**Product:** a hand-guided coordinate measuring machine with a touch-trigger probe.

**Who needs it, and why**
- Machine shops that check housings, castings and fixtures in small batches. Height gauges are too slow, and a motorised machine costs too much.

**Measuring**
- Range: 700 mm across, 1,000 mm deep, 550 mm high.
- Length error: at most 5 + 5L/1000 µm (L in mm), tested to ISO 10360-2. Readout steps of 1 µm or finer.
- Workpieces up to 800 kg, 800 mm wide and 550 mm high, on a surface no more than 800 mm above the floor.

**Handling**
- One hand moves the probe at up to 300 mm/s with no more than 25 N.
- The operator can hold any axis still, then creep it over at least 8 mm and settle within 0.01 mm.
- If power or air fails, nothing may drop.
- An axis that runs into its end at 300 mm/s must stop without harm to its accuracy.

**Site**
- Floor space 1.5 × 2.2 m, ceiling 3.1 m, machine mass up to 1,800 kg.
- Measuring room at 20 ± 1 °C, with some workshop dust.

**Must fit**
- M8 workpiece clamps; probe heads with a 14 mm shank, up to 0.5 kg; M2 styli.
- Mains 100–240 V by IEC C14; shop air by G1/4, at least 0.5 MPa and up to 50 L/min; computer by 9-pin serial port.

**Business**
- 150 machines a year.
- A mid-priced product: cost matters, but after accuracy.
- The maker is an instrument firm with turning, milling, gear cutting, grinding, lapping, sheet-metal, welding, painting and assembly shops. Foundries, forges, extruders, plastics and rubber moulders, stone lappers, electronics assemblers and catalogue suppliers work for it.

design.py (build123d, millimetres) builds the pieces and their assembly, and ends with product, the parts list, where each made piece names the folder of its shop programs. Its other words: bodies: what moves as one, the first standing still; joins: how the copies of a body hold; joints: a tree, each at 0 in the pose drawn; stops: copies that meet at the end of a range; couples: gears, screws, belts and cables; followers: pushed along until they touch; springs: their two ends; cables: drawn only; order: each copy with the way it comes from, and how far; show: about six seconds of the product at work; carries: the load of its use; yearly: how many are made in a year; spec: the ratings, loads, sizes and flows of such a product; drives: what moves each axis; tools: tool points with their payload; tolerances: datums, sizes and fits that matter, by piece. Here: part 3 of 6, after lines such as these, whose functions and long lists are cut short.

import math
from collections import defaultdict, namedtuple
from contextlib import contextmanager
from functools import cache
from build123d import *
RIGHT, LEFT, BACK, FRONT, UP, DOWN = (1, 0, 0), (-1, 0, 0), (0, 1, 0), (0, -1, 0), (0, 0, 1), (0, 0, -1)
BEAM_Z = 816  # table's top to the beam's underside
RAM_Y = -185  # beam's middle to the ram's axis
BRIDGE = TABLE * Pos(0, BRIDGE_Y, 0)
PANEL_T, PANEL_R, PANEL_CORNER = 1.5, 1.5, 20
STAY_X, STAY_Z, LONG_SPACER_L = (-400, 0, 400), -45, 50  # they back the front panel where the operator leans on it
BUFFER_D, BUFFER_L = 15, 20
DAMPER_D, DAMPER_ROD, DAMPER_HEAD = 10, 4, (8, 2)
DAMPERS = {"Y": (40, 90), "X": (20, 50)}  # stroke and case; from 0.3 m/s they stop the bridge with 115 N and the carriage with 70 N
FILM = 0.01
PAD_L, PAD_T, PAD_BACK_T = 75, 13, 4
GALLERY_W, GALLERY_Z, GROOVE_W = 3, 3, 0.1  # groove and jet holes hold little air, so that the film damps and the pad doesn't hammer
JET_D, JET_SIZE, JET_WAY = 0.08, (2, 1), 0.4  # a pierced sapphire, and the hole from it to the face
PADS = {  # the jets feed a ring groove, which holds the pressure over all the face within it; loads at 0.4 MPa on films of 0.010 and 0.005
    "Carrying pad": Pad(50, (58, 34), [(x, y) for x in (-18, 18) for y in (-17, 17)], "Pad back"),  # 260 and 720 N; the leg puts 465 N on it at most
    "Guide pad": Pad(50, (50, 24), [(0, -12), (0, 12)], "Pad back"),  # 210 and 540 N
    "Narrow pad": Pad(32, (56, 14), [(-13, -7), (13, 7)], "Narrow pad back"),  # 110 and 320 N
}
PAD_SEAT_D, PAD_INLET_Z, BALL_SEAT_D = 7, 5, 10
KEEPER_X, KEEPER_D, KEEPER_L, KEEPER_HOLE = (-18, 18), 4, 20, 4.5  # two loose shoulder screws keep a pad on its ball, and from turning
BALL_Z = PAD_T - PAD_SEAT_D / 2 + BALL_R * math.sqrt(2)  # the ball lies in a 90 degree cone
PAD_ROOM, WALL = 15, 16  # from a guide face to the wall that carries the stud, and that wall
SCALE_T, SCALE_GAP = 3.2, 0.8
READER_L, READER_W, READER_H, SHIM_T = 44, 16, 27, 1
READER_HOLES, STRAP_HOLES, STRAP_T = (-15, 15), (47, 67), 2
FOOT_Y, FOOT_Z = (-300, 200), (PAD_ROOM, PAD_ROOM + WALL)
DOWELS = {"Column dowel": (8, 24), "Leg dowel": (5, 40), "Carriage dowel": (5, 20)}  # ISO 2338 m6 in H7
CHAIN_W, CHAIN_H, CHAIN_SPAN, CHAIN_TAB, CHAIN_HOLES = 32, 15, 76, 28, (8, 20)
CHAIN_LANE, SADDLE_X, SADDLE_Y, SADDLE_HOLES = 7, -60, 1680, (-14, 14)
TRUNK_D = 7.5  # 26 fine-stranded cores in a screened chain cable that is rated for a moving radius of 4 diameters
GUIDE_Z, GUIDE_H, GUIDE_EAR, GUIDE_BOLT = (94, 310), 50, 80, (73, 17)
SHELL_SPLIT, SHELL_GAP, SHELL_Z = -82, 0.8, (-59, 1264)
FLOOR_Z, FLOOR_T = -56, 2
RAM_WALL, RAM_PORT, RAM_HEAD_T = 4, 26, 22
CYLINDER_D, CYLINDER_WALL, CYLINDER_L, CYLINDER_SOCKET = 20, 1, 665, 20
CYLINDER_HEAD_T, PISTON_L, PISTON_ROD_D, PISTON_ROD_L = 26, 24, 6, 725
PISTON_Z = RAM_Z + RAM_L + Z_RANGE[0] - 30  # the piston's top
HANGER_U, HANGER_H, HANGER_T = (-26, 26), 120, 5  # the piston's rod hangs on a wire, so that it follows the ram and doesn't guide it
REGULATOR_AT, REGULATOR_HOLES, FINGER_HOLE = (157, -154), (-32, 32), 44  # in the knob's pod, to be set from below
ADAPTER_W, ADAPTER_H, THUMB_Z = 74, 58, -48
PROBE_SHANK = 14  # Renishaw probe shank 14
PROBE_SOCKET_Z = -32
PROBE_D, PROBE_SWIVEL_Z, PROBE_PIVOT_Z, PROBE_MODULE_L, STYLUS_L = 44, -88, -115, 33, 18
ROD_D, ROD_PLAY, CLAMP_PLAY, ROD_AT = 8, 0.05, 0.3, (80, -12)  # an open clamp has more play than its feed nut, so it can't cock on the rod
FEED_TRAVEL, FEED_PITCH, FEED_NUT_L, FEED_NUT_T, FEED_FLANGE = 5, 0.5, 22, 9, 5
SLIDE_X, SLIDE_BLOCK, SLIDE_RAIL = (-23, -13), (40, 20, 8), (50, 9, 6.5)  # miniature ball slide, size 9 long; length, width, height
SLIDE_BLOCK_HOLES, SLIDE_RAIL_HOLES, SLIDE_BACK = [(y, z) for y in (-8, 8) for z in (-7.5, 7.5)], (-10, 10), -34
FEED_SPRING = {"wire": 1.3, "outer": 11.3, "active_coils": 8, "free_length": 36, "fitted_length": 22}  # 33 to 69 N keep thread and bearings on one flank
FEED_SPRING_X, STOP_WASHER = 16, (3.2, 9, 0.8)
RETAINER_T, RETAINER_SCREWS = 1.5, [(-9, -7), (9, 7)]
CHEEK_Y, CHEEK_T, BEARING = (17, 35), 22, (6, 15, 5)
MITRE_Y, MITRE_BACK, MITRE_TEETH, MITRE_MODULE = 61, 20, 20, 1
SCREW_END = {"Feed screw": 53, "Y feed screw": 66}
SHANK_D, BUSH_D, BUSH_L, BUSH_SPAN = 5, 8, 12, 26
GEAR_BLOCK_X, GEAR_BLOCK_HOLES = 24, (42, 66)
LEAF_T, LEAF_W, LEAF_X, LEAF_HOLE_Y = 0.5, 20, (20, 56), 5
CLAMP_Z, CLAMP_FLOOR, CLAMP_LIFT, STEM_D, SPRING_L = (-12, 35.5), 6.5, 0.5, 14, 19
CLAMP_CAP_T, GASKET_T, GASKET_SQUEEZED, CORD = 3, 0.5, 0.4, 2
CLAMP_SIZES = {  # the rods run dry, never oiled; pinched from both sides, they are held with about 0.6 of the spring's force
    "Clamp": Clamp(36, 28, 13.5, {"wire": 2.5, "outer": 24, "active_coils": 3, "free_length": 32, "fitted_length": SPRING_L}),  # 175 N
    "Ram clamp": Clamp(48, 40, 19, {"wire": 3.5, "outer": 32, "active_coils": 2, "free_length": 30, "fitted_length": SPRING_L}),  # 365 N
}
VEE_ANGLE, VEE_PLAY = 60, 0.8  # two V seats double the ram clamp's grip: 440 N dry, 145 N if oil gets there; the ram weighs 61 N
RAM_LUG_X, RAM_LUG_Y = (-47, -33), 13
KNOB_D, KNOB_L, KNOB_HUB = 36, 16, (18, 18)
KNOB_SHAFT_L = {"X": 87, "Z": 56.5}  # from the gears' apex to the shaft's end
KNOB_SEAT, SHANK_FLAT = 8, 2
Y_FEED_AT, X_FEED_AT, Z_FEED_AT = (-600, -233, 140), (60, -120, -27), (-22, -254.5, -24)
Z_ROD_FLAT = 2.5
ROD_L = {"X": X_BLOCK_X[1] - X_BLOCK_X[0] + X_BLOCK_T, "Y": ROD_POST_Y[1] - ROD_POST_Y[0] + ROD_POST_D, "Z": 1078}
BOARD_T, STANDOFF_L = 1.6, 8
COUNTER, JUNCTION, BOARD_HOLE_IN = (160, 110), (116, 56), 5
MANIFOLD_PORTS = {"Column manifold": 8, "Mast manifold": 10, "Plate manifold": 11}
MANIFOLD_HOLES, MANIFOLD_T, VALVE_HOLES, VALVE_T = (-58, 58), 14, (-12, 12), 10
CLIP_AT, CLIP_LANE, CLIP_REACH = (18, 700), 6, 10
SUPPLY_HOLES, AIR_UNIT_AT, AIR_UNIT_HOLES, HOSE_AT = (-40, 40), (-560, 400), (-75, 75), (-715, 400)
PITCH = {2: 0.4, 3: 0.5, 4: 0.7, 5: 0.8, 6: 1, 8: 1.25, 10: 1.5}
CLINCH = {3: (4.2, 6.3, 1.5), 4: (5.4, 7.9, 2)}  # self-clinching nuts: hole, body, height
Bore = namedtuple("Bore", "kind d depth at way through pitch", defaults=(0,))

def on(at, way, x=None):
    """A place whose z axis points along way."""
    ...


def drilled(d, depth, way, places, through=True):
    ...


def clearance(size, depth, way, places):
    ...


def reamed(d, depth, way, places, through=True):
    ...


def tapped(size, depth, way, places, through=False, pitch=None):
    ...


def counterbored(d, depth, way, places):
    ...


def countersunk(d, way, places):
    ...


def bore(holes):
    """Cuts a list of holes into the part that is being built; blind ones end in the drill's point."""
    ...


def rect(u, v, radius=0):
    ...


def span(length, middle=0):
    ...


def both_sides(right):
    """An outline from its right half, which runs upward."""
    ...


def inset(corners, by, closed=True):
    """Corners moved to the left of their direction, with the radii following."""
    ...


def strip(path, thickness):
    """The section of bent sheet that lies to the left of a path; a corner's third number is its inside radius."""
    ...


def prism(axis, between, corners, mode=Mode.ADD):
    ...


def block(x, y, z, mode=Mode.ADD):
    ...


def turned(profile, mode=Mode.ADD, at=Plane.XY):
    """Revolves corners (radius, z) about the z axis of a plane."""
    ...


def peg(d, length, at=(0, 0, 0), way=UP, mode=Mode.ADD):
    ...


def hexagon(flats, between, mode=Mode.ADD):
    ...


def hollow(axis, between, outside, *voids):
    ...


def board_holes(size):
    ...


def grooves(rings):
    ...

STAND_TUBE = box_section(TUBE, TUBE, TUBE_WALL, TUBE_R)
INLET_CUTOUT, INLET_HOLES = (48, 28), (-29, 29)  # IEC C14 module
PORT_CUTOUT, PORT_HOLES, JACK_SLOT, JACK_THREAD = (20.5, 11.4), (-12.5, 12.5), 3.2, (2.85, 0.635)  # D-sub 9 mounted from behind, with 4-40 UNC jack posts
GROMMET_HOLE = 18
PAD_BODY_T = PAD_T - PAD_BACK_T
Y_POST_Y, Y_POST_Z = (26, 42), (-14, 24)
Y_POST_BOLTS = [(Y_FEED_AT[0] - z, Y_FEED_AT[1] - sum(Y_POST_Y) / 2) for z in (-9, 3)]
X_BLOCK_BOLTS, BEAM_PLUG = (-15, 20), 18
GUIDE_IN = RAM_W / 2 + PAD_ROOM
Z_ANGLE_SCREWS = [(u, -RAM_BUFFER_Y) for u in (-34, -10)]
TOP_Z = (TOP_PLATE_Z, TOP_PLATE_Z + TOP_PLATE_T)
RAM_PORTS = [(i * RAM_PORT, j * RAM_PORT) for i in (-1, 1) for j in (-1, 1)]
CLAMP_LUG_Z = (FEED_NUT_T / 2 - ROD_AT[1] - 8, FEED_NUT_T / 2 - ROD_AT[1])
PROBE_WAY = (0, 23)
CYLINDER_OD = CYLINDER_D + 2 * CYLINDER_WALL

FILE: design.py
def make_cylinder_tube():
    inside, outside = CYLINDER_D / 2, CYLINDER_OD / 2
    with BuildPart() as part:
        turned([(inside + 0.5, -CYLINDER_L), (outside, -CYLINDER_L), (outside, -0.4), (outside - 0.4, 0), (inside, 0), (inside, 1 - CYLINDER_L)])
    return part.part


PISTON_R, PISTON_THREAD = CYLINDER_D / 2 - 0.02, 12
PISTON_PROFILE = [(0, -PISTON_L), (PISTON_R - 0.5, -PISTON_L), (PISTON_R, 0.5 - PISTON_L), (PISTON_R, -0.5), (PISTON_R - 0.5, 0), (0, 0)]
PISTON_GROOVES = [(9, z, z + 1.5) for z in (-19, -12.75, -6.5)]  # a labyrinth, so that there is no friction
PISTON_HOLES = tapped(PISTON_ROD_D, PISTON_THREAD, DOWN, [(0, 0, 0)])


def make_piston():
    with BuildPart() as part:
        turned(PISTON_PROFILE)
        grooves(PISTON_GROOVES)
        bore(PISTON_HOLES)
    return part.part


PISTON_ROD_BORE, PISTON_ROD_IN, PISTON_ROD_THREADS, PISTON_ROD_PORT = 3, 10, (12, 10), (2, 18)


def make_piston_rod():
    """A centreless-ground tube that hangs on a wire; the air leaves it just above the piston and lifts the cylinder's head."""
    with BuildPart() as part:
        turned(rect((PISTON_ROD_BORE / 2, PISTON_ROD_D / 2), (0, PISTON_ROD_L)))
        bore(drilled(PISTON_ROD_PORT[0], PISTON_ROD_D, LEFT, [(PISTON_ROD_D / 2, 0, PISTON_ROD_PORT[1])]))
    return part.part


ADAPTER_OUTLINE, ADAPTER_CHAMFER, ADAPTER_FLANGE = rect(span(ADAPTER_W), span(ADAPTER_W), 8), 5, 14
ADAPTER_POCKET, ADAPTER_POCKET_Z = rect(span(36), span(56), 8), -22
PROBE_SOCKET_THREAD = (10, 0.75, 16)
ADAPTER_HOLES = (
    reamed(PROBE_SHANK, ADAPTER_H + ADAPTER_POCKET_Z, UP, [(0, 0, -ADAPTER_H)])  # socket 14 H7
    + clearance(5, ADAPTER_H, UP, [(x, y, -ADAPTER_H) for x, y in RAM_PORTS])
    + counterbored(9.5, ADAPTER_H - ADAPTER_FLANGE, UP, [(x, y, -ADAPTER_H) for x, y in RAM_PORTS])
    + tapped(6, (ADAPTER_W - PROBE_SHANK) / 2 + 1, LEFT, [(ADAPTER_W / 2, 0, THUMB_Z)], True)
    + tapped(PROBE_SOCKET_THREAD[0], PROBE_SOCKET_THREAD[2] + 1, FRONT, [(0, ADAPTER_W / 2, PROBE_SOCKET_Z)], pitch=PROBE_SOCKET_THREAD[1])
    + counterbored(6, ADAPTER_POCKET_Z - PROBE_SOCKET_Z, DOWN, [(*PROBE_WAY, ADAPTER_POCKET_Z)])
)


def make_probe_adapter():
    with BuildPart() as part:
        prism("Z", (-ADAPTER_H, 0), ADAPTER_OUTLINE)
        chamfer(part.edges().group_by(Axis.Z)[0], ADAPTER_CHAMFER)
        prism("Z", (ADAPTER_POCKET_Z, 0), ADAPTER_POCKET, Mode.SUBTRACT)
        bore(ADAPTER_HOLES)
    return part.part


# ================================================================ Clamps and fine feeds


def make_x_rod():
    with BuildPart() as part:
        peg(ROD_D, ROD_L["X"])
    return part.part


def make_y_rod():
    with BuildPart() as part:
        peg(ROD_D, ROD_L["Y"])
    return part.part


Z_ROD_FOOT = 12
Z_ROD_HOLES = tapped(3, ROD_D / 2 + Z_ROD_FLAT, FRONT, [(0, Z_ROD_FLAT, Z_ROD_FOOT + s * LEAF_HOLE_Y) for s in (-1, 1)], True)


def make_z_rod():
    with BuildPart() as part:
        peg(ROD_D, ROD_L["Z"])
        block(span(ROD_D), (Z_ROD_FLAT, ROD_D), (0, 2 * Z_ROD_FOOT), Mode.SUBTRACT)
        bore(Z_ROD_HOLES)
    return part.part


CLAMP_LUG_X, CLAMP_LEAD_IN = LEAF_X[1] - ROD_AT[0], 0.8
PLUNGER_Z = (CLAMP_FLOOR + SPRING_L, CLAMP_FLOOR + SPRING_L + 7)
PLUNGER_HOLES = reamed(ROD_D + 2 * CLAMP_LIFT, STEM_D, BACK, [(0, -STEM_D / 2, CLAMP_LIFT)])


def vee_seat(side):
    """The section (x, z) of a way for the rod, whose V lies above it (1) or below it (-1)."""
    r, half = ROD_D / 2, math.radians(VEE_ANGLE / 2)
    clear, flank = r + VEE_PLAY, lambda z: (r - z * math.sin(half)) / math.cos(half)
    right = [(flank(clear), -clear), (flank(0), -r / 2), (flank(0), 0), (flank(r + VEE_PLAY / 2), r + VEE_PLAY / 2)]
    return [(x, side * z) for x, z in both_sides(right)][::side]


def clamp_outline(size):
    return rect(*[span(CLAMP_SIZES[size].width)] * 2, 3)


def clamp_lug(size):
    """The outline at the lug: a small clamp hangs on a leaf, and the ram's is bolted to its head."""
    half, body = CLAMP_SIZES[size].width / 2, clamp_outline(size)
    if size == "Clamp":
        return [(CLAMP_LUG_X - 6, -10, 2), (-half, -10, 5), *body, (-half, 10, 5), (CLAMP_LUG_X - 6, 10, 2)]
    end, edge = RAM_LUG_X[0] - 7, RAM_LUG_Y - RAM_HEAD_T / 2
    return [*body[:3], (end, half, 3), (end, edge, 3), (-half, edge, 5)]


def clamp_screws(size):
    return [(i * CLAMP_SIZES[size].screw, j * CLAMP_SIZES[size].screw) for i in (-1, 1) for j in (-1, 1)]


def clamp_holes(size):
    width, cylinder, *_ = CLAMP_SIZES[size]
    holes = (
        reamed(STEM_D, CLAMP_FLOOR - CLAMP_Z[0], DOWN, [(0, 0, CLAMP_FLOOR)])
        + tapped(3, 8, DOWN, [(x, y, CLAMP_Z[1]) for x, y in clamp_screws(size)])
        + drilled(2, (width - cylinder) / 2, LEFT, [(width / 2, 0, CLAMP_FLOOR + 5)])  # vents the spring's room
    )
    if size == "Clamp":
        holes += reamed(ROD_D + CLAMP_PLAY, width, BACK, [(0, -width / 2, -CLAMP_PLAY / 2)])
        return holes + tapped(3, 8, DOWN, [(CLAMP_LUG_X, s * LEAF_HOLE_Y, CLAMP_LUG_Z[1]) for s in (-1, 1)], True)
    return holes + clearance(5, 8, DOWN, [(x, RAM_LUG_Y, CLAMP_LUG_Z[1]) for x in RAM_LUG_X])


def make_clamp_body(size="Clamp"):
    """The rod runs along y through the origin; the cylinder stands on it."""
    r, top = CLAMP_SIZES[size].bore / 2, CLAMP_Z[1]
    with BuildPart() as part:
        prism("Z", CLAMP_Z, clamp_outline(size))
        prism("Z", CLAMP_LUG_Z, clamp_lug(size))
        turned([(0, CLAMP_FLOOR), (r, CLAMP_FLOOR), (r, top - CLAMP_LEAD_IN), (r + CLAMP_LEAD_IN, top), (0, top)], Mode.SUBTRACT)
        if size == "Ram clamp":
            prism("Y", span(CLAMP_SIZES[size].width), vee_seat(1), Mode.SUBTRACT)
        bore(clamp_holes(size))
    return part.part


def plunger_profile(size):
    _, cylinder, _, spring = CLAMP_SIZES[size]
    stem, boss, r, shoulder, (z0, z1) = STEM_D / 2 - 0.025, spring["outer"] / 2 - spring["wire"] - 1, cylinder / 2 - 0.05, CLAMP_FLOOR + CLAMP_LIFT, PLUNGER_Z
    return [(0, -10), (stem - 0.5, -10), (stem, -9.5), (stem, shoulder), (boss, shoulder), (boss, z0), (r - 0.3, z0), (r, z0 + 0.3), (r, z1 - 0.3), (r - 0.3, z1), (0, z1)]


def plunger_groove(size):
    return CLAMP_SIZES[size].bore / 2 - 0.85 * CORD, *span(2.6, sum(PLUNGER_Z) / 2)


def make_clamp_plunger(size="Clamp"):
    """The spring draws its cross hole against the rod; air pushes it back to its shoulder, where the hole is clear all round."""
    with BuildPart() as part:
        turned(plunger_profile(size))
        grooves([plunger_groove(size)])
        if size == "Ram clamp":
            prism("Y", span(STEM_D), vee_seat(-1), Mode.SUBTRACT)
        else:
            bore(PLUNGER_HOLES)
    return part.part


def make_clamp_spring(size="Clamp"):
    spring = CLAMP_SIZES[size].spring
    with BuildPart() as part:
        turned(rect((spring["outer"] / 2 - spring["wire"], spring["outer"] / 2), (0, SPRING_L)))
    return part.part


def clamp_cap_holes(size):
    corners = [(x, y, CLAMP_CAP_T) for x, y in clamp_screws(size)]
    return clearance(3, CLAMP_CAP_T, DOWN, corners) + countersunk(6.72, DOWN, corners) + tapped(3, CLAMP_CAP_T, DOWN, [(0, 0, CLAMP_CAP_T)], True)


def make_clamp_cap(size="Clamp"):
    with BuildPart() as part:
        prism("Z", (0, CLAMP_CAP_T), clamp_outline(size))
        bore(clamp_cap_holes(size))
    return part.part


def make_clamp_gasket(size="Clamp"):
    with BuildPart() as part:
        prism("Z", (0, GASKET_T), clamp_outline(size))
        bore(drilled(CLAMP_SIZES[size].bore, GASKET_T, UP, [(0, 0, 0)]) + clearance(3, GASKET_T, UP, [(x, y, 0) for x, y in clamp_screws(size)]))
    return part.part


def make_ram_clamp_body():
    return make_clamp_body("Ram clamp")


def make_ram_clamp_plunger():
    return make_clamp_plunger("Ram clamp")


def make_ram_clamp_spring():
    return make_clamp_spring("Ram clamp")


def make_ram_clamp_cap():
    return make_clamp_cap("Ram clamp")


def make_ram_clamp_gasket():
    return make_clamp_gasket("Ram clamp")


def make_leaf():
    """Stiff along the rod and soft across it, so that closing the clamp doesn't push the slide aside."""
    with BuildPart() as part:
        prism("Z", (0, LEAF_T), rect((LEAF_X[0] - 5, LEAF_X[1] + 5), span(LEAF_W), 2))
        bore(clearance(3, LEAF_T, UP, [(x, s * LEAF_HOLE_Y, 0) for x in LEAF_X for s in (-1, 1)]))
    return part.part


FEED_NUT_X = (SLIDE_X[1], SLIDE_X[1] + FEED_FLANGE, LEAF_X[0] + 5)
FEED_NUT_OUTLINE = rect(FEED_NUT_X[::2], span(FEED_NUT_L))
FEED_NUT_HOLES = (
    tapped(6, FEED_NUT_L, FRONT, [(0, FEED_NUT_L / 2, 0)], True, FEED_PITCH)
    + clearance(3, FEED_FLANGE, RIGHT, [(FEED_NUT_X[0], y, z) for y, z in SLIDE_BLOCK_HOLES])
    + tapped(3, FEED_NUT_T, DOWN, [(LEAF_X[0], s * LEAF_HOLE_Y, FEED_NUT_T / 2) for s in (-1, 1)], True)
)

def make_feed_nut():
    """A T: its flange is screwed to the ball slide, which takes the clamp's moment without play."""
    with BuildPart() as part:
        prism("Z", span(FEED_NUT_T), FEED_NUT_OUTLINE)
        block(FEED_NUT_X[:2], span(FEED_NUT_L), span(CHEEK_T))
        bore(FEED_NUT_HOLES)
    return part.part


def make_feed_spring():
    with BuildPart() as part:
        turned(rect((FEED_SPRING["outer"] / 2 - FEED_SPRING["wire"], FEED_SPRING["outer"] / 2), (0, FEED_SPRING["fitted_length"])))
    return part.part


BEARING_Y, FEED_STOP = CHEEK_Y[1] - 2 * BEARING[2], FEED_NUT_L / 2 + FEED_TRAVEL
FEED_THREAD, LOCK_THREAD = (-FEED_STOP, FEED_STOP - 1.5), (CHEEK_Y[1] - 0.5, CHEEK_Y[1] + 5)
FEED_SCREW_RELIEFS = [(2.6, FEED_THREAD[1], FEED_STOP), (2.6, LOCK_THREAD[0] - 1.5, LOCK_THREAD[0])]
FEED_SCREW_HOLES = tapped(3, 6, UP, [(0, 0, -FEED_STOP)])


def feed_screw_profile(name):
    end = SCREW_END[name]
    return [
        (0, FEED_THREAD[0]), (2.6, FEED_THREAD[0]), (3, FEED_THREAD[0] + 0.4), (3, FEED_STOP), (4, FEED_STOP), (4, BEARING_Y), (3, BEARING_Y),
        (3, LOCK_THREAD[1] - 0.5), (SHANK_D / 2, LOCK_THREAD[1]), (SHANK_D / 2, end - 0.5), (SHANK_D / 2 - 0.5, end), (0, end),
    ]


def knob_flat(end):
    block((SHANK_FLAT, SHANK_D), span(SHANK_D), (end - KNOB_SEAT + 1, end), Mode.SUBTRACT)


def make_feed_screw(name="Feed screw"):
    """M6 x 0.5. The nut stops on its collar and on a washer at its tip, so a knob that is forced doesn't load the bearings."""
    with BuildPart() as part:
        turned(feed_screw_profile(name))
        grooves(FEED_SCREW_RELIEFS)
        bore(FEED_SCREW_HOLES)
        if name == "Y feed screw":
            knob_flat(SCREW_END[name])
    return part.part


def make_y_feed_screw():
    return make_feed_screw("Y feed screw")


def make_bearing_retainer():
    with BuildPart() as part:
        prism("Z", (0, RETAINER_T), rect(span(25), span(CHEEK_T), 2))
        bore(drilled(BEARING[1] - 2, RETAINER_T, UP, [(0, 0, 0)]) + clearance(3, RETAINER_T, UP, [(x, -z, 0) for x, z in RETAINER_SCREWS]))
    return part.part


FEED_SPRING_SEAT = FEED_NUT_L / 2 + FEED_SPRING["fitted_length"]
CHEEK_X, SLIDE_END, SLIDE_WEB = SLIDE_X[1] + 0.5, SLIDE_RAIL[0] / 2, 41
CHEEK_HOLES = (
    drilled(BEARING[1] - 2, CHEEK_Y[1] - CHEEK_Y[0], FRONT, [(0, CHEEK_Y[1], 0)])
    + [Bore("seat", BEARING[1], 2 * BEARING[2], (0, CHEEK_Y[1], 0), FRONT, False)]  # two 696 bearings, H7
    + tapped(3, 8, FRONT, [(x, CHEEK_Y[1], z) for x, z in RETAINER_SCREWS])
    + counterbored(12, FEED_SPRING_SEAT - CHEEK_Y[0], BACK, [(FEED_SPRING_X, CHEEK_Y[0], 0)])
    + clearance(3, SLIDE_X[0] - SLIDE_BACK, RIGHT, [(SLIDE_BACK, y, 0) for y in SLIDE_RAIL_HOLES])
)
SLIDE_LEG = [  # the leg that carries the slide's rail, and the slot in which its block runs
    (SLIDE_BACK, -14, 4), (SLIDE_X[0] - 4, -SLIDE_END, 1), (SLIDE_X[0], -SLIDE_END), (SLIDE_X[0], SLIDE_END + 4.5, 4.1), (CHEEK_X, SLIDE_END + 4.5, 4.1), (CHEEK_X, CHEEK_Y[0]),
]
BUSH_X = (-MITRE_BACK - BUSH_SPAN, -MITRE_BACK)
GEAR_BLOCK_END, GEAR_BLOCK_ARM = MITRE_Y + 14, 16
GEAR_BLOCK_OUTLINE = [
    (GEAR_BLOCK_X, CHEEK_Y[0]), (GEAR_BLOCK_X, GEAR_BLOCK_END), (GEAR_BLOCK_ARM, GEAR_BLOCK_END), (GEAR_BLOCK_ARM, CHEEK_Y[1], 3.1), (CHEEK_X - 3.5, CHEEK_Y[1], 3.1),
    (CHEEK_X - 3.5, SLIDE_WEB), (BUSH_X[1] - 0.5, SLIDE_WEB + 6, 6), (BUSH_X[1] - 0.5, GEAR_BLOCK_END), (BUSH_X[0] + 0.5, GEAR_BLOCK_END, 3), (BUSH_X[0] + 0.5, 45, 6),
    (SLIDE_BACK, 30, 10), *SLIDE_LEG,
]
GEAR_BLOCK_BORES = (
    CHEEK_HOLES + reamed(BUSH_D, BUSH_SPAN - 1, RIGHT, [(BUSH_X[0] + 0.5, MITRE_Y, 0)])
    + tapped(4, GEAR_BLOCK_X - GEAR_BLOCK_ARM, LEFT, [(GEAR_BLOCK_X, y, 0) for y in GEAR_BLOCK_HOLES], True)
)


def make_gear_block():
    with BuildPart() as part:
        prism("Z", span(CHEEK_T), GEAR_BLOCK_OUTLINE)
        bore(GEAR_BLOCK_BORES)
    return part.part


Y_POST_FOOT = Y_FEED_AT[2] - FOOT_Z[1]
Y_POST_OUTLINE = [
    (26, CHEEK_Y[0], 6), (44, Y_POST_Y[0], 10), (Y_POST_FOOT, Y_POST_Y[0]), (Y_POST_FOOT, Y_POST_Y[1]), (44, Y_POST_Y[1], 6), (28, CHEEK_Y[1], 10),
    (CHEEK_X - 4.5, CHEEK_Y[1], 4.1), (CHEEK_X - 4.5, SLIDE_WEB), (SLIDE_BACK, SLIDE_WEB, 6), *SLIDE_LEG,
]
Y_POST_HOLES = (
    CHEEK_HOLES + drilled(12, Y_POST_Y[1] - Y_POST_Y[0], FRONT, [(ROD_AT[0], Y_POST_Y[1], -ROD_AT[1])])
    + tapped(5, 12, LEFT, [(Y_POST_FOOT, Y_FEED_AT[1] - y, Y_FEED_AT[0] - x) for x, y in Y_POST_BOLTS])
)


def make_y_feed_post():
    with BuildPart() as part:
        prism("Z", Y_POST_Z, Y_POST_OUTLINE)
        bore(Y_POST_HOLES)
    return part.part


Z_ANGLE_T, Z_ANGLE_X, Z_ANGLE_Z = 4, Z_FEED_AT[0] + GEAR_BLOCK_X, GUIDE_Z[0] - GUIDE_H / 2
Z_ANGLE_HOLES = clearance(4, Z_ANGLE_T, DOWN, [(u, RAM_Y + y, Z_ANGLE_Z) for u, y in Z_ANGLE_SCREWS])


def make_z_feed_angle():
    t, x = Z_ANGLE_T, Z_ANGLE_X + Z_ANGLE_T
    with BuildPart() as part:
        prism("Y", (Z_FEED_AT[1] - 9, RAM_Y - GUIDE_IN - 1), strip([(x, Z_FEED_AT[2] + GEAR_BLOCK_HOLES[0] - 10), (x, Z_ANGLE_Z, t), (-44, Z_ANGLE_Z)], t))
        bore(clearance(4, t, LEFT, [(x, Z_FEED_AT[1], Z_FEED_AT[2] + y) for y in GEAR_BLOCK_HOLES]))
        bore(Z_ANGLE_HOLES)
    return part.part


def knob_shaft_profile(axis):
    """From the gears' apex outward: the journal, the collar that takes the knob's push, and the knob's seat."""
    r, collar, end = SHANK_D / 2, -BUSH_X[0] + 0.1, KNOB_SHAFT_L[axis]
    journal = r - 0.01
    return [(0, 8), (journal - 0.3, 8), (journal, 8.3), (journal, collar), (4, collar), (4, end - KNOB_SEAT), (r, end - KNOB_SEAT), (r, end - 0.5), (r - 0.5, end), (0, end)]


def knob_shaft(axis):
    with BuildPart() as part:
        turned(knob_shaft_profile(axis))
        knob_flat(KNOB_SHAFT_L[axis])
    return part.part


def make_x_knob_shaft():
    return knob_shaft("X")


def make_z_knob_shaft():
    return knob_shaft("Z")


KNOB_END = KNOB_HUB[1] + KNOB_L
KNOB_PROFILE = [
    (0, 0), (KNOB_HUB[0] / 2 - 0.5, 0), (KNOB_HUB[0] / 2, 0.5), (KNOB_HUB[0] / 2, KNOB_HUB[1]), (KNOB_D / 2 - 1, KNOB_HUB[1]), (KNOB_D / 2, KNOB_HUB[1] + 1),
    (KNOB_D / 2, KNOB_END, 4), (0, KNOB_END),
]
KNOB_HOLES = (
    drilled(SHANK_D + 0.1, KNOB_SEAT + 2, UP, [(0, 0, 0)], False)
    + tapped(3, (KNOB_HUB[0] - SHANK_D) / 2 + 0.5, LEFT, [(KNOB_HUB[0] / 2, 0, KNOB_SEAT / 2)], True)
)


def make_knob():
    with BuildPart() as part:
        turned(KNOB_PROFILE)
        bore(KNOB_HOLES)
    return part.part


# ================================================================ Boards


def bare_board(size):
    with BuildPart() as part:
        prism("Z", (0, BOARD_T), rect(span(size[0]), span(size[1])))
        bore(drilled(3.2, BOARD_T, UP, [(x, y, 0) for x, y in board_holes(size)]))
    return part.part


def make_counter_board():
    return bare_board(COUNTER)


def make_junction_board():
    return bare_board(JUNCTION)


# ================================================================ Bought parts

CAP_HEAD = {3: (5.5, 2.5), 4: (7, 3), 5: (8.5, 4), 6: (10, 5), 8: (13, 6), 10: (16, 8)}  # ISO 4762: head, key
BUTTON_HEAD = {3: (5.7, 1.65, 2), 4: (7.6, 2.2, 2.5), 5: (9.5, 2.75, 3)}  # ISO 7380: head, height, key


def shank(d, length):
    return [(0, -length), (0.4 * d, -length), (d / 2, 0.1 * d - length)]


@cache
def make_cap_screw(d, length):
    head, key = CAP_HEAD[d]
    with BuildPart() as part:
        turned([*shank(d, length), (d / 2, 0), (head / 2, 0), (head / 2, 0.9 * d), (0.45 * head, d), (0, d)])
        hexagon(key, (0.45 * d, d), Mode.SUBTRACT)
    return part.part


@cache
def make_button_screw(d, length):
    head, height, key = BUTTON_HEAD[d]
    with BuildPart() as part:
        turned([*shank(d, length), (d / 2, 0), (head / 2, 0), (head / 2, 0.15 * height), (0.45 * head, 0.4 * height), (0.22 * head, height), (0, height)])
        hexagon(key, (0.4 * height, height), Mode.SUBTRACT)
    return part.part


def make_countersunk_screw():
    with BuildPart() as part:
        turned([*shank(3, 10), (1.5, -1.86), (3.36, 0), (0, 0)])
        hexagon(2, (-1.3, 0), Mode.SUBTRACT)
    return part.part


def make_set_screw(d, length):
    with BuildPart() as part:
        turned([*shank(d, length), (d / 2, 0), (0, 0)])
        hexagon(d / 2, (-0.39 * length, 0), Mode.SUBTRACT)
    return part.part


def make_shoulder_screw():
    r, top = KEEPER_D / 2 - 0.02, KEEPER_L + 3
    with BuildPart() as part:
        turned([*shank(3, PAD_BACK_T), (1.5, 0), (r, 0), (r, KEEPER_L), (3.5, KEEPER_L), (3.5, top), (0, top)])
        hexagon(2, (top - 2, top), Mode.SUBTRACT)
    return part.part


SLIDE_RAIL_THREADS = tapped(3, SLIDE_RAIL[2], RIGHT, [(SLIDE_X[0], y, 0) for y in SLIDE_RAIL_HOLES], True)
SLIDE_BLOCK_THREADS = tapped(3, 4, LEFT, [(SLIDE_X[1], y, z) for y, z in SLIDE_BLOCK_HOLES])


def slide_section(play=0, headroom=0):
    """The rail's section."""
    side, top = SLIDE_RAIL[1] / 2 + play, SLIDE_X[0] + SLIDE_RAIL[2]
    half = [(SLIDE_X[0], side), (top - 3, side), (top - 2, side - 1), (top - 1, side), (top + headroom, side)]
    return half + [(x, -z) for x, z in reversed(half)]


def make_slide_rail():
    with BuildPart() as part:
        prism("Y", span(SLIDE_RAIL[0]), slide_section())
        bore(SLIDE_RAIL_THREADS)
    return part.part


def make_slide_block():
    length, width, height = SLIDE_BLOCK
    with BuildPart() as part:
        block((SLIDE_X[1] - height, SLIDE_X[1]), span(length), span(width))
        prism("Y", span(length), slide_section(0.002, 0.6), Mode.SUBTRACT)
        bore(SLIDE_BLOCK_THREADS)
    return part.part


def make_damper(axis):
    """Its mouth is z = 0."""
    stroke, case = DAMPERS[axis]
    with BuildPart() as part:
        turned([(0, -case), (DAMPER_D / 2 - 0.5, -case), (DAMPER_D / 2, 0.5 - case), (DAMPER_D / 2, 0), (0, 0)])
        peg(DAMPER_ROD + 0.04, stroke + 2 * DAMPER_ROD, way=DOWN, mode=Mode.SUBTRACT)
    return part.part


def make_damper_rod(axis):
    stroke, (head, height) = DAMPERS[axis][0], DAMPER_HEAD
    with BuildPart() as part:
        turned([(0, -2 * DAMPER_ROD), (DAMPER_ROD / 2, -2 * DAMPER_ROD), (DAMPER_ROD / 2, stroke), (head / 2, stroke), (head / 2, stroke + height, 0.5), (0, stroke + height)])
    return part.part


def make_nut(d, flats, height):
    with BuildPart() as part:
        hexagon(flats, (0, height))
        edge = 0.062 * flats
        turned([(d / 2, 0), (flats / 2, 0), (0.58 * flats, edge), (0.58 * flats, height - edge), (flats / 2, height), (d / 2, height)], Mode.INTERSECT)
    return part.part


def make_ring(bore_d, outside, length):
    with BuildPart() as part:
        turned(rect((bore_d / 2, outside / 2), (0, length)))
    return part.part


def make_pin(d, length):
    end = d / 10
    with BuildPart() as part:
        turned([(0, 0), (d / 2 - end, 0), (d / 2, end), (d / 2, length - end), (d / 2 - end, length), (0, length)])
    return part.part


TIE_ROD_L = 766


def make_tie_rod():
    with BuildPart() as part:
        turned([*shank(6, TIE_ROD_L), (3, 0), (0, 0)])
    return part.part


def make_clinch_nut(d):
    hole, body, height = CLINCH[d]
    with BuildPart() as part:
        turned([(d / 2, -0.9), (hole / 2, -0.9), (hole / 2, 0), (body / 2, 0), (body / 2, height), (d / 2, height)])
    return part.part


def make_spacer(d, length, stud, tapped_depth=None):
    """A hexagon spacer, tapped at its top; without a stud it is tapped right through."""
    with BuildPart() as part:
        hexagon(d + 2.5, (0, length))
        peg(d, tapped_depth or length - 1.5 * bool(stud), (0, 0, length), DOWN, Mode.SUBTRACT)
        if stud:
            peg(d, stud, way=DOWN)
    return part.part


def make_o_ring(size):
    with BuildPart() as part:
        Torus((CLAMP_SIZES[size].bore - CORD) / 2, CORD / 2)
    return part.part


def make_buffer():
    with BuildPart() as part:
        turned([*shank(4, 8), (2, 0), (BUFFER_D / 2, 0), (BUFFER_D / 2, BUFFER_L, 2), (0, BUFFER_L)])
    return part.part


def make_plug():
    with BuildPart() as part:
        turned([(0, 0), (7.5, 0), (7.5, -6), (BEAM_PLUG / 2 - 0.3, -6), (BEAM_PLUG / 2 + 0.2, -5), (BEAM_PLUG / 2 + 0.2, 0), (10.2, 0), (10.2, 1, 0.8), (0, 1)])
    return part.part


def make_tube_end():
    outside, inside = STAND_TUBE
    with BuildPart() as part:
        prism("Z", (0, 3), outside)
        hollow("Z", (-15, 0), inset(inside, -0.2), inset(inside, 3))
    return part.part


def make_grommet():
    r = GROMMET_HOLE / 2
    with BuildPart() as part:
        turned([(r - 2, -2), (r, -2), (r + 0.8, 0), (r, 0), (r, PANEL_T), (r + 2, PANEL_T), (r + 2, PANEL_T + 2, 1), (r - 2, PANEL_T + 2)])
    return part.part


BARB_L, ELBOW = 8, (3.5, 9)


def make_barb():
    with BuildPart() as part:
        turned([(0, -3.5), (1.5, -3.5), (1.5, 0), (1.2, 3), (1.2, 5.5), (1.45, 5.5), (1, BARB_L), (0, BARB_L)])
        hexagon(4.5, (0, 3))
        peg(1.2, BARB_L + 3.5, (0, 0, -3.5), mode=Mode.SUBTRACT)
    return part.part


def make_elbow():
    with BuildPart() as part:
        peg(3, 2.8, way=DOWN)
        peg(6, 5.5)
        peg(2.6, ELBOW[1], (0, 0, ELBOW[0]), RIGHT)
        peg(1.2, 2.8 + ELBOW[0] + 0.6, (0, 0, -2.8), mode=Mode.SUBTRACT)
        peg(1.2, ELBOW[1], (0, 0, ELBOW[0]), RIGHT, Mode.SUBTRACT)
    return part.part


FITTING_W, FITTING_H, FITTING_SEAT, FITTING_PORT_Z = 14, 26, 8, 12
ROD_FITTING_THREADS = (
    tapped(6, FITTING_SEAT, UP, [(0, 0, 0)], True) + tapped(5, 5, BACK, [(0, -FITTING_W / 2, FITTING_PORT_Z)], True)
    + [Bore("tap", 6, 7, (0, 0, FITTING_H), DOWN, True, PITCH[6])]
)


def make_rod_fitting():
    """A tee block on the piston's rod: a barb behind, a port for the pressure switch in front, and a blind thread for the wire on top."""
    with BuildPart() as part:
        block(span(FITTING_W), span(FITTING_W), (0, FITTING_H))
        peg(5, NOZZLE, (0, FITTING_W / 2, FITTING_PORT_Z), BACK)
        peg(PISTON_ROD_BORE, FITTING_PORT_Z + 2, mode=Mode.SUBTRACT)
        peg(PISTON_ROD_BORE, FITTING_W + NOZZLE, (0, -FITTING_W / 2, FITTING_PORT_Z), BACK, Mode.SUBTRACT)
        bore(ROD_FITTING_THREADS)
    return part.part


BALANCE_SWITCH_L = 28


def make_balance_switch():
    with BuildPart() as part:
        turned([*shank(5, 4), (2.5, 0), (6, 0), (6, BALANCE_SWITCH_L, 1), (0, BALANCE_SWITCH_L)])
        hexagon(12, (0, 5))
    return part.part


FITTING_Z = PISTON_Z - PISTON_ROD_IN + PISTON_ROD_L - FITTING_SEAT
WIRE_L, WIRE_STUDS, WIRE_SLEEVE = TOP_Z[1] + HANGER_H - FITTING_Z - FITTING_H, (6, 13), 12


def make_hanger_wire():
    low, high = WIRE_SLEEVE, WIRE_L - WIRE_SLEEVE
    with BuildPart() as part:
        turned([*shank(6, WIRE_STUDS[0]), (3, 0), (4.5, 0), (4.5, 3), (2, 4), (2, low), (0.75, low),
                (0.75, high), (2, high), (2, WIRE_L - 4), (4.5, WIRE_L - 3), (4.5, WIRE_L), (3, WIRE_L), (3, WIRE_L + WIRE_STUDS[1]), (0, WIRE_L + WIRE_STUDS[1])])
    return part.part


MITRE_SET_SCREW = tapped(3, 6, LEFT, [(8, 0, 4)], True)


def make_mitre_gear():
    """Module 1, 20 teeth, hub on z = 0; the pitch cone's apex is at MITRE_BACK."""
    cone, face, m = MITRE_TEETH * MITRE_MODULE / math.sqrt(2), 0.68, MITRE_MODULE
    apex, radial, outward = Vector(0, 0, MITRE_BACK), Vector(1, 0, -1).normalized(), Vector(1, 0, 1).normalized()
    at = lambda share, height, across=0: apex + (radial * cone + outward * height + Vector(0, across, 0)) * share
    flank = [(-1.4 * m, 0.88 * m), (-0.5 * m, 0.84 * m), (0, 0.72 * m), (0.5 * m, 0.53 * m), (0.95 * m, 0.29 * m)]
    with BuildPart() as part:
        heel, toe = at(1, -1.25 * m), at(face, -1.25 * m)
        turned([(SHANK_D / 2, 0), (8, 0), (8, 8), (heel.X, heel.Z), (toe.X, toe.Z), (SHANK_D / 2, toe.Z)])
        tooth = Solid.make_loft([Wire.make_polygon([at(share, h, w) for h, w in flank] + [at(share, h, -w) for h, w in flank[::-1]]) for share in (1, face)], ruled=True)
        with PolarLocations(0, MITRE_TEETH):
            add(tooth)
        bore(MITRE_SET_SCREW)
    return part.part


def make_scale(length, width):
    with BuildPart() as part:
        block((0, length), span(width), (0, SCALE_T))
    return part.part


READER_THREADS = tapped(3, 8, DOWN, [(x, 0, -SHIM_T) for x in READER_HOLES])


def make_read_head():
    with BuildPart() as part:
        prism("Z", (-READER_H, -SHIM_T), rect(span(READER_L), span(READER_W), 2))
        bore(READER_THREADS)
    return part.part


LUG_L, LUG_T, TOOTHED_T = 16, 0.8, 0.5
CHAIN_LINK, CHAIN_THREADS = 20, tapped(3, 3, UP, [(-s, 0, 0) for s in CHAIN_HOLES], True)


def make_chain_end(tapped_tab):
    """An end bracket with the chain's first link, which leaves toward +x."""
    with BuildPart() as part:
        prism("Y", span(CHAIN_W), [(0, 0), (CHAIN_LINK, 0, CHAIN_H / 2), (CHAIN_LINK, CHAIN_H, CHAIN_H / 2), (0, CHAIN_H, 2)])
        block((0, CHAIN_LINK), span(CHAIN_W - 6), (3, CHAIN_H - 2), Mode.SUBTRACT)
        block((CHAIN_LINK / 2, CHAIN_LINK), span(CHAIN_W - 6), (0, CHAIN_H), Mode.SUBTRACT)
        block((-CHAIN_TAB, 0), span(CHAIN_W), (0, 3))
        bore(CHAIN_THREADS if tapped_tab else clearance(3, 3, UP, [hole.at for hole in CHAIN_THREADS]))
    return part.part


SADDLE_THREADS = tapped(3, 8, UP, [(x, 0, 0) for x in SADDLE_HOLES])


def make_cable_clamp():
    with BuildPart() as part:
        prism("Y", span(16), both_sides([(18, 0), (18, CHAIN_H, 3)]))
        for x, d in ((-CHAIN_LANE, TRUNK_D), (CHAIN_LANE, 6)):
            peg(d, 16, (x, -8, CHAIN_H / 2), BACK, Mode.SUBTRACT)
        bore(SADDLE_THREADS)
    return part.part


def make_cable_clip():
    with BuildPart() as part:
        block(span(20), span(12), (0, 14))
        for x in (-CLIP_LANE, CLIP_LANE):
            peg(3, 12, (x, -6, CLIP_REACH), BACK, Mode.SUBTRACT)
        bore(clearance(3, 14, UP, [(0, 0, 0)]))
    return part.part


EARTH_STUD_L = 12


def make_earth_stud():
    with BuildPart() as part:
        turned([(0, 0), (2, 0), (2, EARTH_STUD_L - 0.48), (1.55, EARTH_STUD_L), (0, EARTH_STUD_L)])
    return part.part


def make_toothed_washer():
    with BuildPart() as part:
        turned(rect((2.15, 4), (0, TOOTHED_T)))
        with PolarLocations(4, 8):
            Box(1.6, 1, 2, mode=Mode.SUBTRACT)
    return part.part


def make_ring_terminal():
    with BuildPart() as part:
        peg(8, LUG_T)
        block((0, LUG_L), span(4), (0, LUG_T))
        peg(3.6, 6, (LUG_L - 6, 0, 1.8), RIGHT)
        peg(4.3, LUG_T, mode=Mode.SUBTRACT)
    return part.part


MANIFOLD_L, NOZZLE = 128, 7


def manifold_ports(name):
    return [10 * (k - (MANIFOLD_PORTS[name] - 1) / 2) for k in range(MANIFOLD_PORTS[name])]


def make_manifold(name, feeds_on=True):
    """It lies along x on z = 0: a 6 mm barb at -x, another at +x if it feeds a further one, and 3 mm barbs that point up."""
    with BuildPart() as part:
        block(span(MANIFOLD_L), span(MANIFOLD_T + 4), (0, MANIFOLD_T))
        peg(5, MANIFOLD_L + NOZZLE * (1 + feeds_on), (-MANIFOLD_L / 2 - NOZZLE, 0, MANIFOLD_T / 2), RIGHT)
        for x in manifold_ports(name):
            peg(2.6, NOZZLE, (x, 0, MANIFOLD_T))
        bore(clearance(3, MANIFOLD_T, UP, [(x, 0, 0) for x in MANIFOLD_HOLES]))
    return part.part


VALVE_PORTS, VALVE_W = (-5, 5), 24


def make_valve():
    with BuildPart() as part:
        block((-18, 18), span(VALVE_W), (0, VALVE_T))
        prism("Z", (0, VALVE_T), rect((18, 40), span(16), 2))
        for x in VALVE_PORTS:
            peg(2.6, NOZZLE, (x, 0, VALVE_T))
        bore(clearance(3, VALVE_T, UP, [(x, 0, 0) for x in VALVE_HOLES]))
    return part.part


REGULATOR_KNOB, REGULATOR_T, REGULATOR_PORT_Z = LONG_SPACER_L + FLOOR_Z + FLOOR_T - SHELL_Z[0], 7, -24
REGULATOR_THREADS = tapped(4, REGULATOR_T, DOWN, [(x, 0, 0) for x in REGULATOR_HOLES], True)


def make_regulator():
    """Its bracket's face is z = 0 and its knob points along z; the air comes in by 3 mm tube and leaves by 6 mm hose."""
    with BuildPart() as part:
        prism("Z", (-REGULATOR_T, 0), rect((REGULATOR_HOLES[0] - 6, REGULATOR_HOLES[1] + 6), span(30), 3))
        block(span(30), span(30), (-37, 0))
        turned([(0, 0), (14, 0), (14, 26), (9, 28), (9, REGULATOR_KNOB, 2), (0, REGULATOR_KNOB)])
        for y, d in ((-7, 2.6), (7, 5)):
            peg(d, NOZZLE, (15, y, REGULATOR_PORT_Z), RIGHT)
        bore(REGULATOR_THREADS)
    return part.part


AIR_UNIT_THREADS = tapped(5, 8, BACK, [(x, 0, 40) for x in AIR_UNIT_HOLES])
AIR_UNIT_Y, AIR_UNIT_L = 34, 220


def make_air_unit():
    """From +x to -x: G1/4 inlet, shut-off valve, water separator, mist filter, regulator with gauge, pressure switch."""
    with BuildPart() as part:
        peg(14, AIR_UNIT_L, (-AIR_UNIT_L / 2, AIR_UNIT_Y, 0), RIGHT)
        for x in AIR_UNIT_HOLES:
            block(span(14, x), (0, 14), (-10, 50))
        for x in (-84, -42, 0, 42, 84):
            prism("Z", (-18, 18), rect(span(40, x), span(40, AIR_UNIT_Y), 4))
        for x in (0, 42):
            turned([(0, -105), (5, -105), (5, -92), (17, -92, 8), (17, -18), (0, -18)], at=Plane((x, AIR_UNIT_Y, 0)))
        for x, d, height in ((84, 26, 22), (-42, 30, 50), (-84, 20, 36)):
            peg(d, height, (x, AIR_UNIT_Y, 18))
        peg(36, 16, (-42, AIR_UNIT_Y + 20, 0), BACK)
        bore(AIR_UNIT_THREADS)
    return part.part


SUPPLY_SIZE = (99, 30, 82)
SUPPLY_THREADS = tapped(3, 5, FRONT, [(x, 0, 0) for x in SUPPLY_HOLES])


def make_power_supply():
    with BuildPart() as part:
        block(span(SUPPLY_SIZE[0]), (-SUPPLY_SIZE[1], 0), span(SUPPLY_SIZE[2]))
        block(span(60), (-SUPPLY_SIZE[1], -16), (-SUPPLY_SIZE[2] / 2, 14 - SUPPLY_SIZE[2] / 2), Mode.SUBTRACT)
        bore(SUPPLY_THREADS)
    return part.part


INLET_FLANGE, INLET_DEPTH = 2.5, 28


def make_mains_inlet():
    with BuildPart() as part:
        prism("Y", (0, INLET_FLANGE), rect(span(INLET_CUTOUT[0] + 20), span(INLET_CUTOUT[1] + 4), 4))
        prism("Y", (-INLET_DEPTH, 0), rect(span(INLET_CUTOUT[0] - 0.6), span(INLET_CUTOUT[1] - 0.6), 1))
        prism("Y", (-14, INLET_FLANGE), rect((-22, 2), span(18), 3), Mode.SUBTRACT)
        block((9, 20), (INLET_FLANGE, 5), span(18))
        bore(clearance(3, INLET_FLANGE, BACK, [(x, 0, 0) for x in INLET_HOLES]))
    return part.part


PORT_THREADS = tapped(JACK_THREAD[0], 5, FRONT, [(x, -PANEL_T, 0) for x in PORT_HOLES], True, JACK_THREAD[1])


def make_serial_port():
    with BuildPart() as part:
        prism("Y", (-PANEL_T - 5, -PANEL_T), rect(span(31), span(12.5), 1))
        prism("Y", (-14, 5), both_sides([(7.4, -4, 2), (8.4, 4, 2)]))
        bore(PORT_THREADS)
    return part.part


JACK_POST = (4.8, 6.4)  # height and stud


def make_jack_post():
    with BuildPart() as part:
        hexagon(4.75, (0, JACK_POST[0]))
        peg(JACK_THREAD[0], JACK_POST[1], way=DOWN)
        peg(JACK_THREAD[0], 4, (0, 0, JACK_POST[0]), DOWN, Mode.SUBTRACT)
    return part.part


def make_panel_button(d, bezel):
    """A switch or lamp with a threaded barrel; the panel's face is z = 0."""
    with BuildPart() as part:
        turned([(0, -22), (d / 2 - 1, -22), (d / 2 - 1, -14), (d / 2, -14), (d / 2, 0), (bezel / 2, 0), (bezel / 2, 2, 1), (d / 2 - 1.5, 2), (d / 2 - 1.5, 4.5, 1.5), (0, 4.5)])
    return part.part


THUMB_L = 34


def make_thumb_screw():
    with BuildPart() as part:
        turned([*shank(6, THUMB_L), (3, 0), (6, 0), (6, 5), (11, 5, 1), (11, 19, 3), (0, 19)])
    return part.part


SOCKET_FLANGE, SOCKET_NOSE, PLUG_L, PLUG_DROP = 3, 6, 20, 14


def make_probe_socket():
    d, _, length = PROBE_SOCKET_THREAD
    with BuildPart() as part:
        turned([*shank(d, length), (d / 2, 0), (4, 0), (4, SOCKET_FLANGE + SOCKET_NOSE), (0, SOCKET_FLANGE + SOCKET_NOSE)])
        hexagon(12, (0, SOCKET_FLANGE))
    return part.part


def make_probe_plug():
    """An angled plug with a coupling nut; its lead leaves along x."""
    with BuildPart() as part:
        turned([(4, 0), (5.5, 0), (5.5, 8), (4.5, 8), (4.5, PLUG_L, 2), (0, PLUG_L), (0, SOCKET_NOSE), (4, SOCKET_NOSE)])
        peg(7, PLUG_DROP, (0, 0, PLUG_L - 6), RIGHT)
    return part.part


PROBE_FORK = 14


def make_probe_body():
    r = PROBE_D / 2
    with BuildPart() as part:
        turned([(0, PROBE_SWIVEL_Z - 8), (6, PROBE_SWIVEL_Z - 8), (6, PROBE_SWIVEL_Z), (r, PROBE_SWIVEL_Z, 1), (r, -ADAPTER_H - 8), (r + 2, -ADAPTER_H - 5), (r + 2, -ADAPTER_H, 1),
                (PROBE_SHANK / 2 - 0.01, -ADAPTER_H), (PROBE_SHANK / 2 - 0.01, ADAPTER_POCKET_Z - 2), (0, ADAPTER_POCKET_Z - 2)])
        peg(9, 5, (-12, 2 - r, -ADAPTER_H - 11), FRONT)
    return part.part


def make_probe_swivel():
    r, top = PROBE_D / 2 - 0.5, PROBE_SWIVEL_Z - 0.05
    with BuildPart() as part:
        turned([(0, PROBE_PIVOT_Z - r), (r, PROBE_PIVOT_Z - r, r), (r, top), (6.05, top), (6.05, top - 8), (0, top - 8)])
        prism("X", span(PROBE_FORK), [(-r, PROBE_PIVOT_Z - r), (14, PROBE_PIVOT_Z - r), (14, PROBE_PIVOT_Z + 14, 14), (-r, PROBE_PIVOT_Z + 14)], Mode.SUBTRACT)
        peg(8.1, PROBE_D, (-PROBE_D / 2, 0, PROBE_PIVOT_Z), RIGHT, Mode.SUBTRACT)
    return part.part


STYLUS_THREAD = tapped(2, 4, UP, [(0, 0, PROBE_PIVOT_Z - PROBE_MODULE_L)])  # M2 stylus thread


def make_probe_module():
    with BuildPart() as part:
        peg(27, PROBE_FORK - 0.1, (0.05 - PROBE_FORK / 2, 0, PROBE_PIVOT_Z), RIGHT)
        peg(8, 40, (-20, 0, PROBE_PIVOT_Z), RIGHT)
        end = PROBE_PIVOT_Z - PROBE_MODULE_L
        turned([(0, end), (3, end), (6.6, end + 4), (6.6, PROBE_PIVOT_Z - 6), (0, PROBE_PIVOT_Z - 6)])
        bore(STYLUS_THREAD)
    return part.part


STYLUS_BALL = 4


def make_stylus():
    with BuildPart() as part:
        turned([(0, 3), (1, 3), (1, 0), (1.5, 0), (1.5, -4), (0.75, -6), (0.75, STYLUS_BALL / 2 - STYLUS_L), (0, STYLUS_BALL / 2 - STYLUS_L)])
        with Locations((0, 0, STYLUS_BALL / 2 - STYLUS_L)):
            Sphere(STYLUS_BALL / 2)
    return part.part


# ================================================================ Places, in the order of assembly

# On the moving links, screws and nuts are set with medium threadlocker, except the studs' locknuts, the thumb screw and the screws in plastics.
# Air fittings are set with thread sealant.
PLACES, BODIES, JOINS, SPRINGS = defaultdict(list), defaultdict(list), [], []
BENCH = [[]]  # the steps of the machine, and of each group that is being built aside
WORLD, BEAM = Location(), BRIDGE * Pos(0, 0, BEAM_Z)


def point(frame, at=(0, 0, 0)):
    return [round(c, 3) for c in (frame * Pos(*at)).position]


def heading(frame, way):
    return [round(c, 5) + 0.0 for c in (frame * Pos(*way)).position - frame.position]


def against(way):
    return tuple(-Vector(way))


def place(piece, body, at):
    PLACES[piece].append(at)
    BODIES[body].append(f"{piece}-{len(PLACES[piece])}")
    return BODIES[body][-1]


def step(copies, way=None, travel=0, **words):
    BENCH[-1].append({"put": list(copies), **({"from": list(way), "travel": travel} if way else {}), **words})


def fit(piece, body, places, way=None, travel=60, join=None):
    """Puts copies that come from `way` in their own frame; the first piece of a group has no way. join: (copy, kind)."""
    copies, batches = [], defaultdict(list)
    for at in places if isinstance(places, list) else [places]:
        copies.append(place(piece, body, at))
        batches[way and tuple(heading(at, way))].append(copies[-1])
        if join:
            JOINS.append([copies[-1], *join])
    for direction, batch in batches.items():
        step(batch, direction, travel)
    return copies if isinstance(places, list) else copies[0]


def screws(kind, d, length, body, frame, way, points, sunk=0):
    """Screws that go in along `way`, with their heads bearing at the points."""
    return fit(f"{kind} screw M{d}x{length}", body, [frame * on(p, against(way)) for p in points], UP, length + sunk + 15)


@contextmanager
def aside(name, way=None, travel=0, **words):
    BENCH.append([])
    yield
    steps = BENCH.pop()
    BENCH[-1].append({"group": name, "steps": steps})
    step([f"@{name}"], way, travel, **words)


INLETS = defaultdict(list)


def air_bearing(body, face, piece="Guide pad", springs=None, sunk=0):
    """A pad on the guide face z = 0 of `face`, with its stud, locknut and keepers."""
    pad_at, ball = face * Pos(0, 0, FILM), face * Pos(0, 0, FILM + BALL_Z)
    fit("Spring stud" if springs else "Ball stud", body, ball, UP, 30)
    fit("Locknut M12x1", body, face * Pos(0, 0, PAD_ROOM + WALL), UP, 12)
    if springs:
        fit(springs, body, ball, DOWN, 10)
        fit("Ball pin", body, ball, DOWN, 18)
    with aside(f"air pad {len(PLACES['Ball seat']) + 1}", heading(face, DOWN), 12):
        pad = fit(piece, body, pad_at)
        fit("Jet", body, [pad_at * Pos(x, y, GALLERY_Z - JET_SIZE[1]) for x, y in PADS[piece].jets], UP, 15, (pad, "glue"))
        back = fit(PADS[piece].back, body, pad_at, UP, 20, (pad, "glue"))
        fit("Ball seat", body, pad_at * Pos(0, 0, PAD_BODY_T), UP, 20, (back, "glue"))
        fit("Hose barb", body, pad_at * on((PAD_L / 2, 0, PAD_INLET_Z), RIGHT, BACK), UP, 15)
    fit("Shoulder screw", body, [pad_at * Pos(x, 0, PAD_T) for x in KEEPER_X], UP, 35 + sunk)
    INLETS[body].append(pad_at * on((PAD_L / 2 + BARB_L, 0, PAD_INLET_Z), RIGHT))


def dowels(piece, body, frame, way, points, into):
    """Pins that are pressed into a copy as far as the points, and stand out of it along `way`."""
    fit(piece, body, [frame * on(p, way) for p in points], UP, DOWELS[piece][1], (f"{into}-1", "press"))


DAMPER_PARTS = []


def damper(axis, body, at, glued_in=None):
    name = f"{axis} damper {len(PLACES[f'{axis} damper']) + 1}"
    case, rod = place(f"{axis} damper", body, at), place(f"{axis} damper rod", name, at)
    step([case, rod], heading(at, UP), DAMPERS[axis][1] + 10)
    JOINS.extend([[case, glued_in, "glue"]] if glued_in else [])
    DAMPER_PARTS.append((axis, name, body, at, rod))

def clinch_nuts(d, body, frame, way, points, sheet):
    fit(f"Clinch nut M{d}", body, [frame * on(p, way) for p in points], UP, 20, (f"{sheet}-1", "press"))


READERS = {}


def read_head(axis, body, at, way, behind=False):
    """`at`: the strap's frame; the host lies on the head's side of it, or behind it."""
    with aside(f"{axis} read head", heading(at, way), 60):
        fit("Reader strap", body, at)
        fit("Reader shim", body, at, DOWN, 20)
        fit("Read head", body, at, DOWN, 20)
        screws("Button", 3, 8, body, at, DOWN, [(x, 0, STRAP_T) for x in READER_HOLES])
    screws("Button", 3, 8, body, at, UP if behind else DOWN, [(x, 0, 0 if behind else STRAP_T) for x in STRAP_HOLES])
    READERS[axis] = at


CLAMPS, PLUNGERS, FEEDS, FEED_PARTS = {}, {}, {}, defaultdict(dict)
CLAMP_TOP = CLAMP_Z[1] + GASKET_SQUEEZED + CLAMP_CAP_T
CLAMP_OF = {"X": "Clamp", "Y": "Clamp", "Z": "Ram clamp"}


def clamp(axis, body, at, way=None, travel=0, outlet=0):
    size = CLAMP_OF[axis]
    with aside(f"{axis} clamp", way, travel):
        FEED_PARTS[axis]["clamp"] = fit(f"{size} body", body, at)
        spring = fit(f"{size} spring", body, at * Pos(0, 0, CLAMP_FLOOR), UP, 40)
        with aside(f"{axis} plunger", heading(at, UP), 55):
            PLUNGERS[axis] = fit(f"{size} plunger", f"{axis} plunger", at)
            fit(f"{size} seal", f"{axis} plunger", at * Pos(0, 0, sum(PLUNGER_Z) / 2), UP, 15)
        fit(f"{size} gasket", body, at * Pos(0, 0, CLAMP_Z[1]), UP, 15)
        fit(f"{size} cap", body, at * Pos(0, 0, CLAMP_TOP - CLAMP_CAP_T), UP, 15)
        screws("Countersunk", 3, 10, body, at, DOWN, [(x, y, CLAMP_TOP) for x, y in clamp_screws(size)])
        fit("Hose elbow", body, at * Pos(0, 0, CLAMP_TOP) * Rot(0, 0, outlet), UP, 15)
    SPRINGS.append({"copy": spring, "from": [body, point(at, (0, 0, CLAMP_FLOOR))], "to": [f"{axis} plunger", point(at, (0, 0, PLUNGER_Z[0]))]})
    CLAMPS[axis] = at
    INLETS[f"{axis} clamp"].append(at * Pos(0, 0, CLAMP_TOP) * Rot(0, 0, outlet) * on((ELBOW[1], 0, ELBOW[0]), RIGHT))


LEAF_AT, CLAMP_AT = Pos(0, 0, FEED_NUT_T / 2), Pos(ROD_AT[0], 0, ROD_AT[1])


def leaf_screws(body, frame, end, from_behind=False):
    z = FEED_NUT_T / 2 + LEAF_T * (not from_behind)
    screws("Button", 3, 6, body, frame, UP if from_behind else DOWN, [(LEAF_X[end], s * LEAF_HOLE_Y, z) for s in (-1, 1)])


KNOB_FLATS = {"X": UP, "Y": LEFT, "Z": FRONT}  # in the feed's frame: the set screws face their holes in floor and column
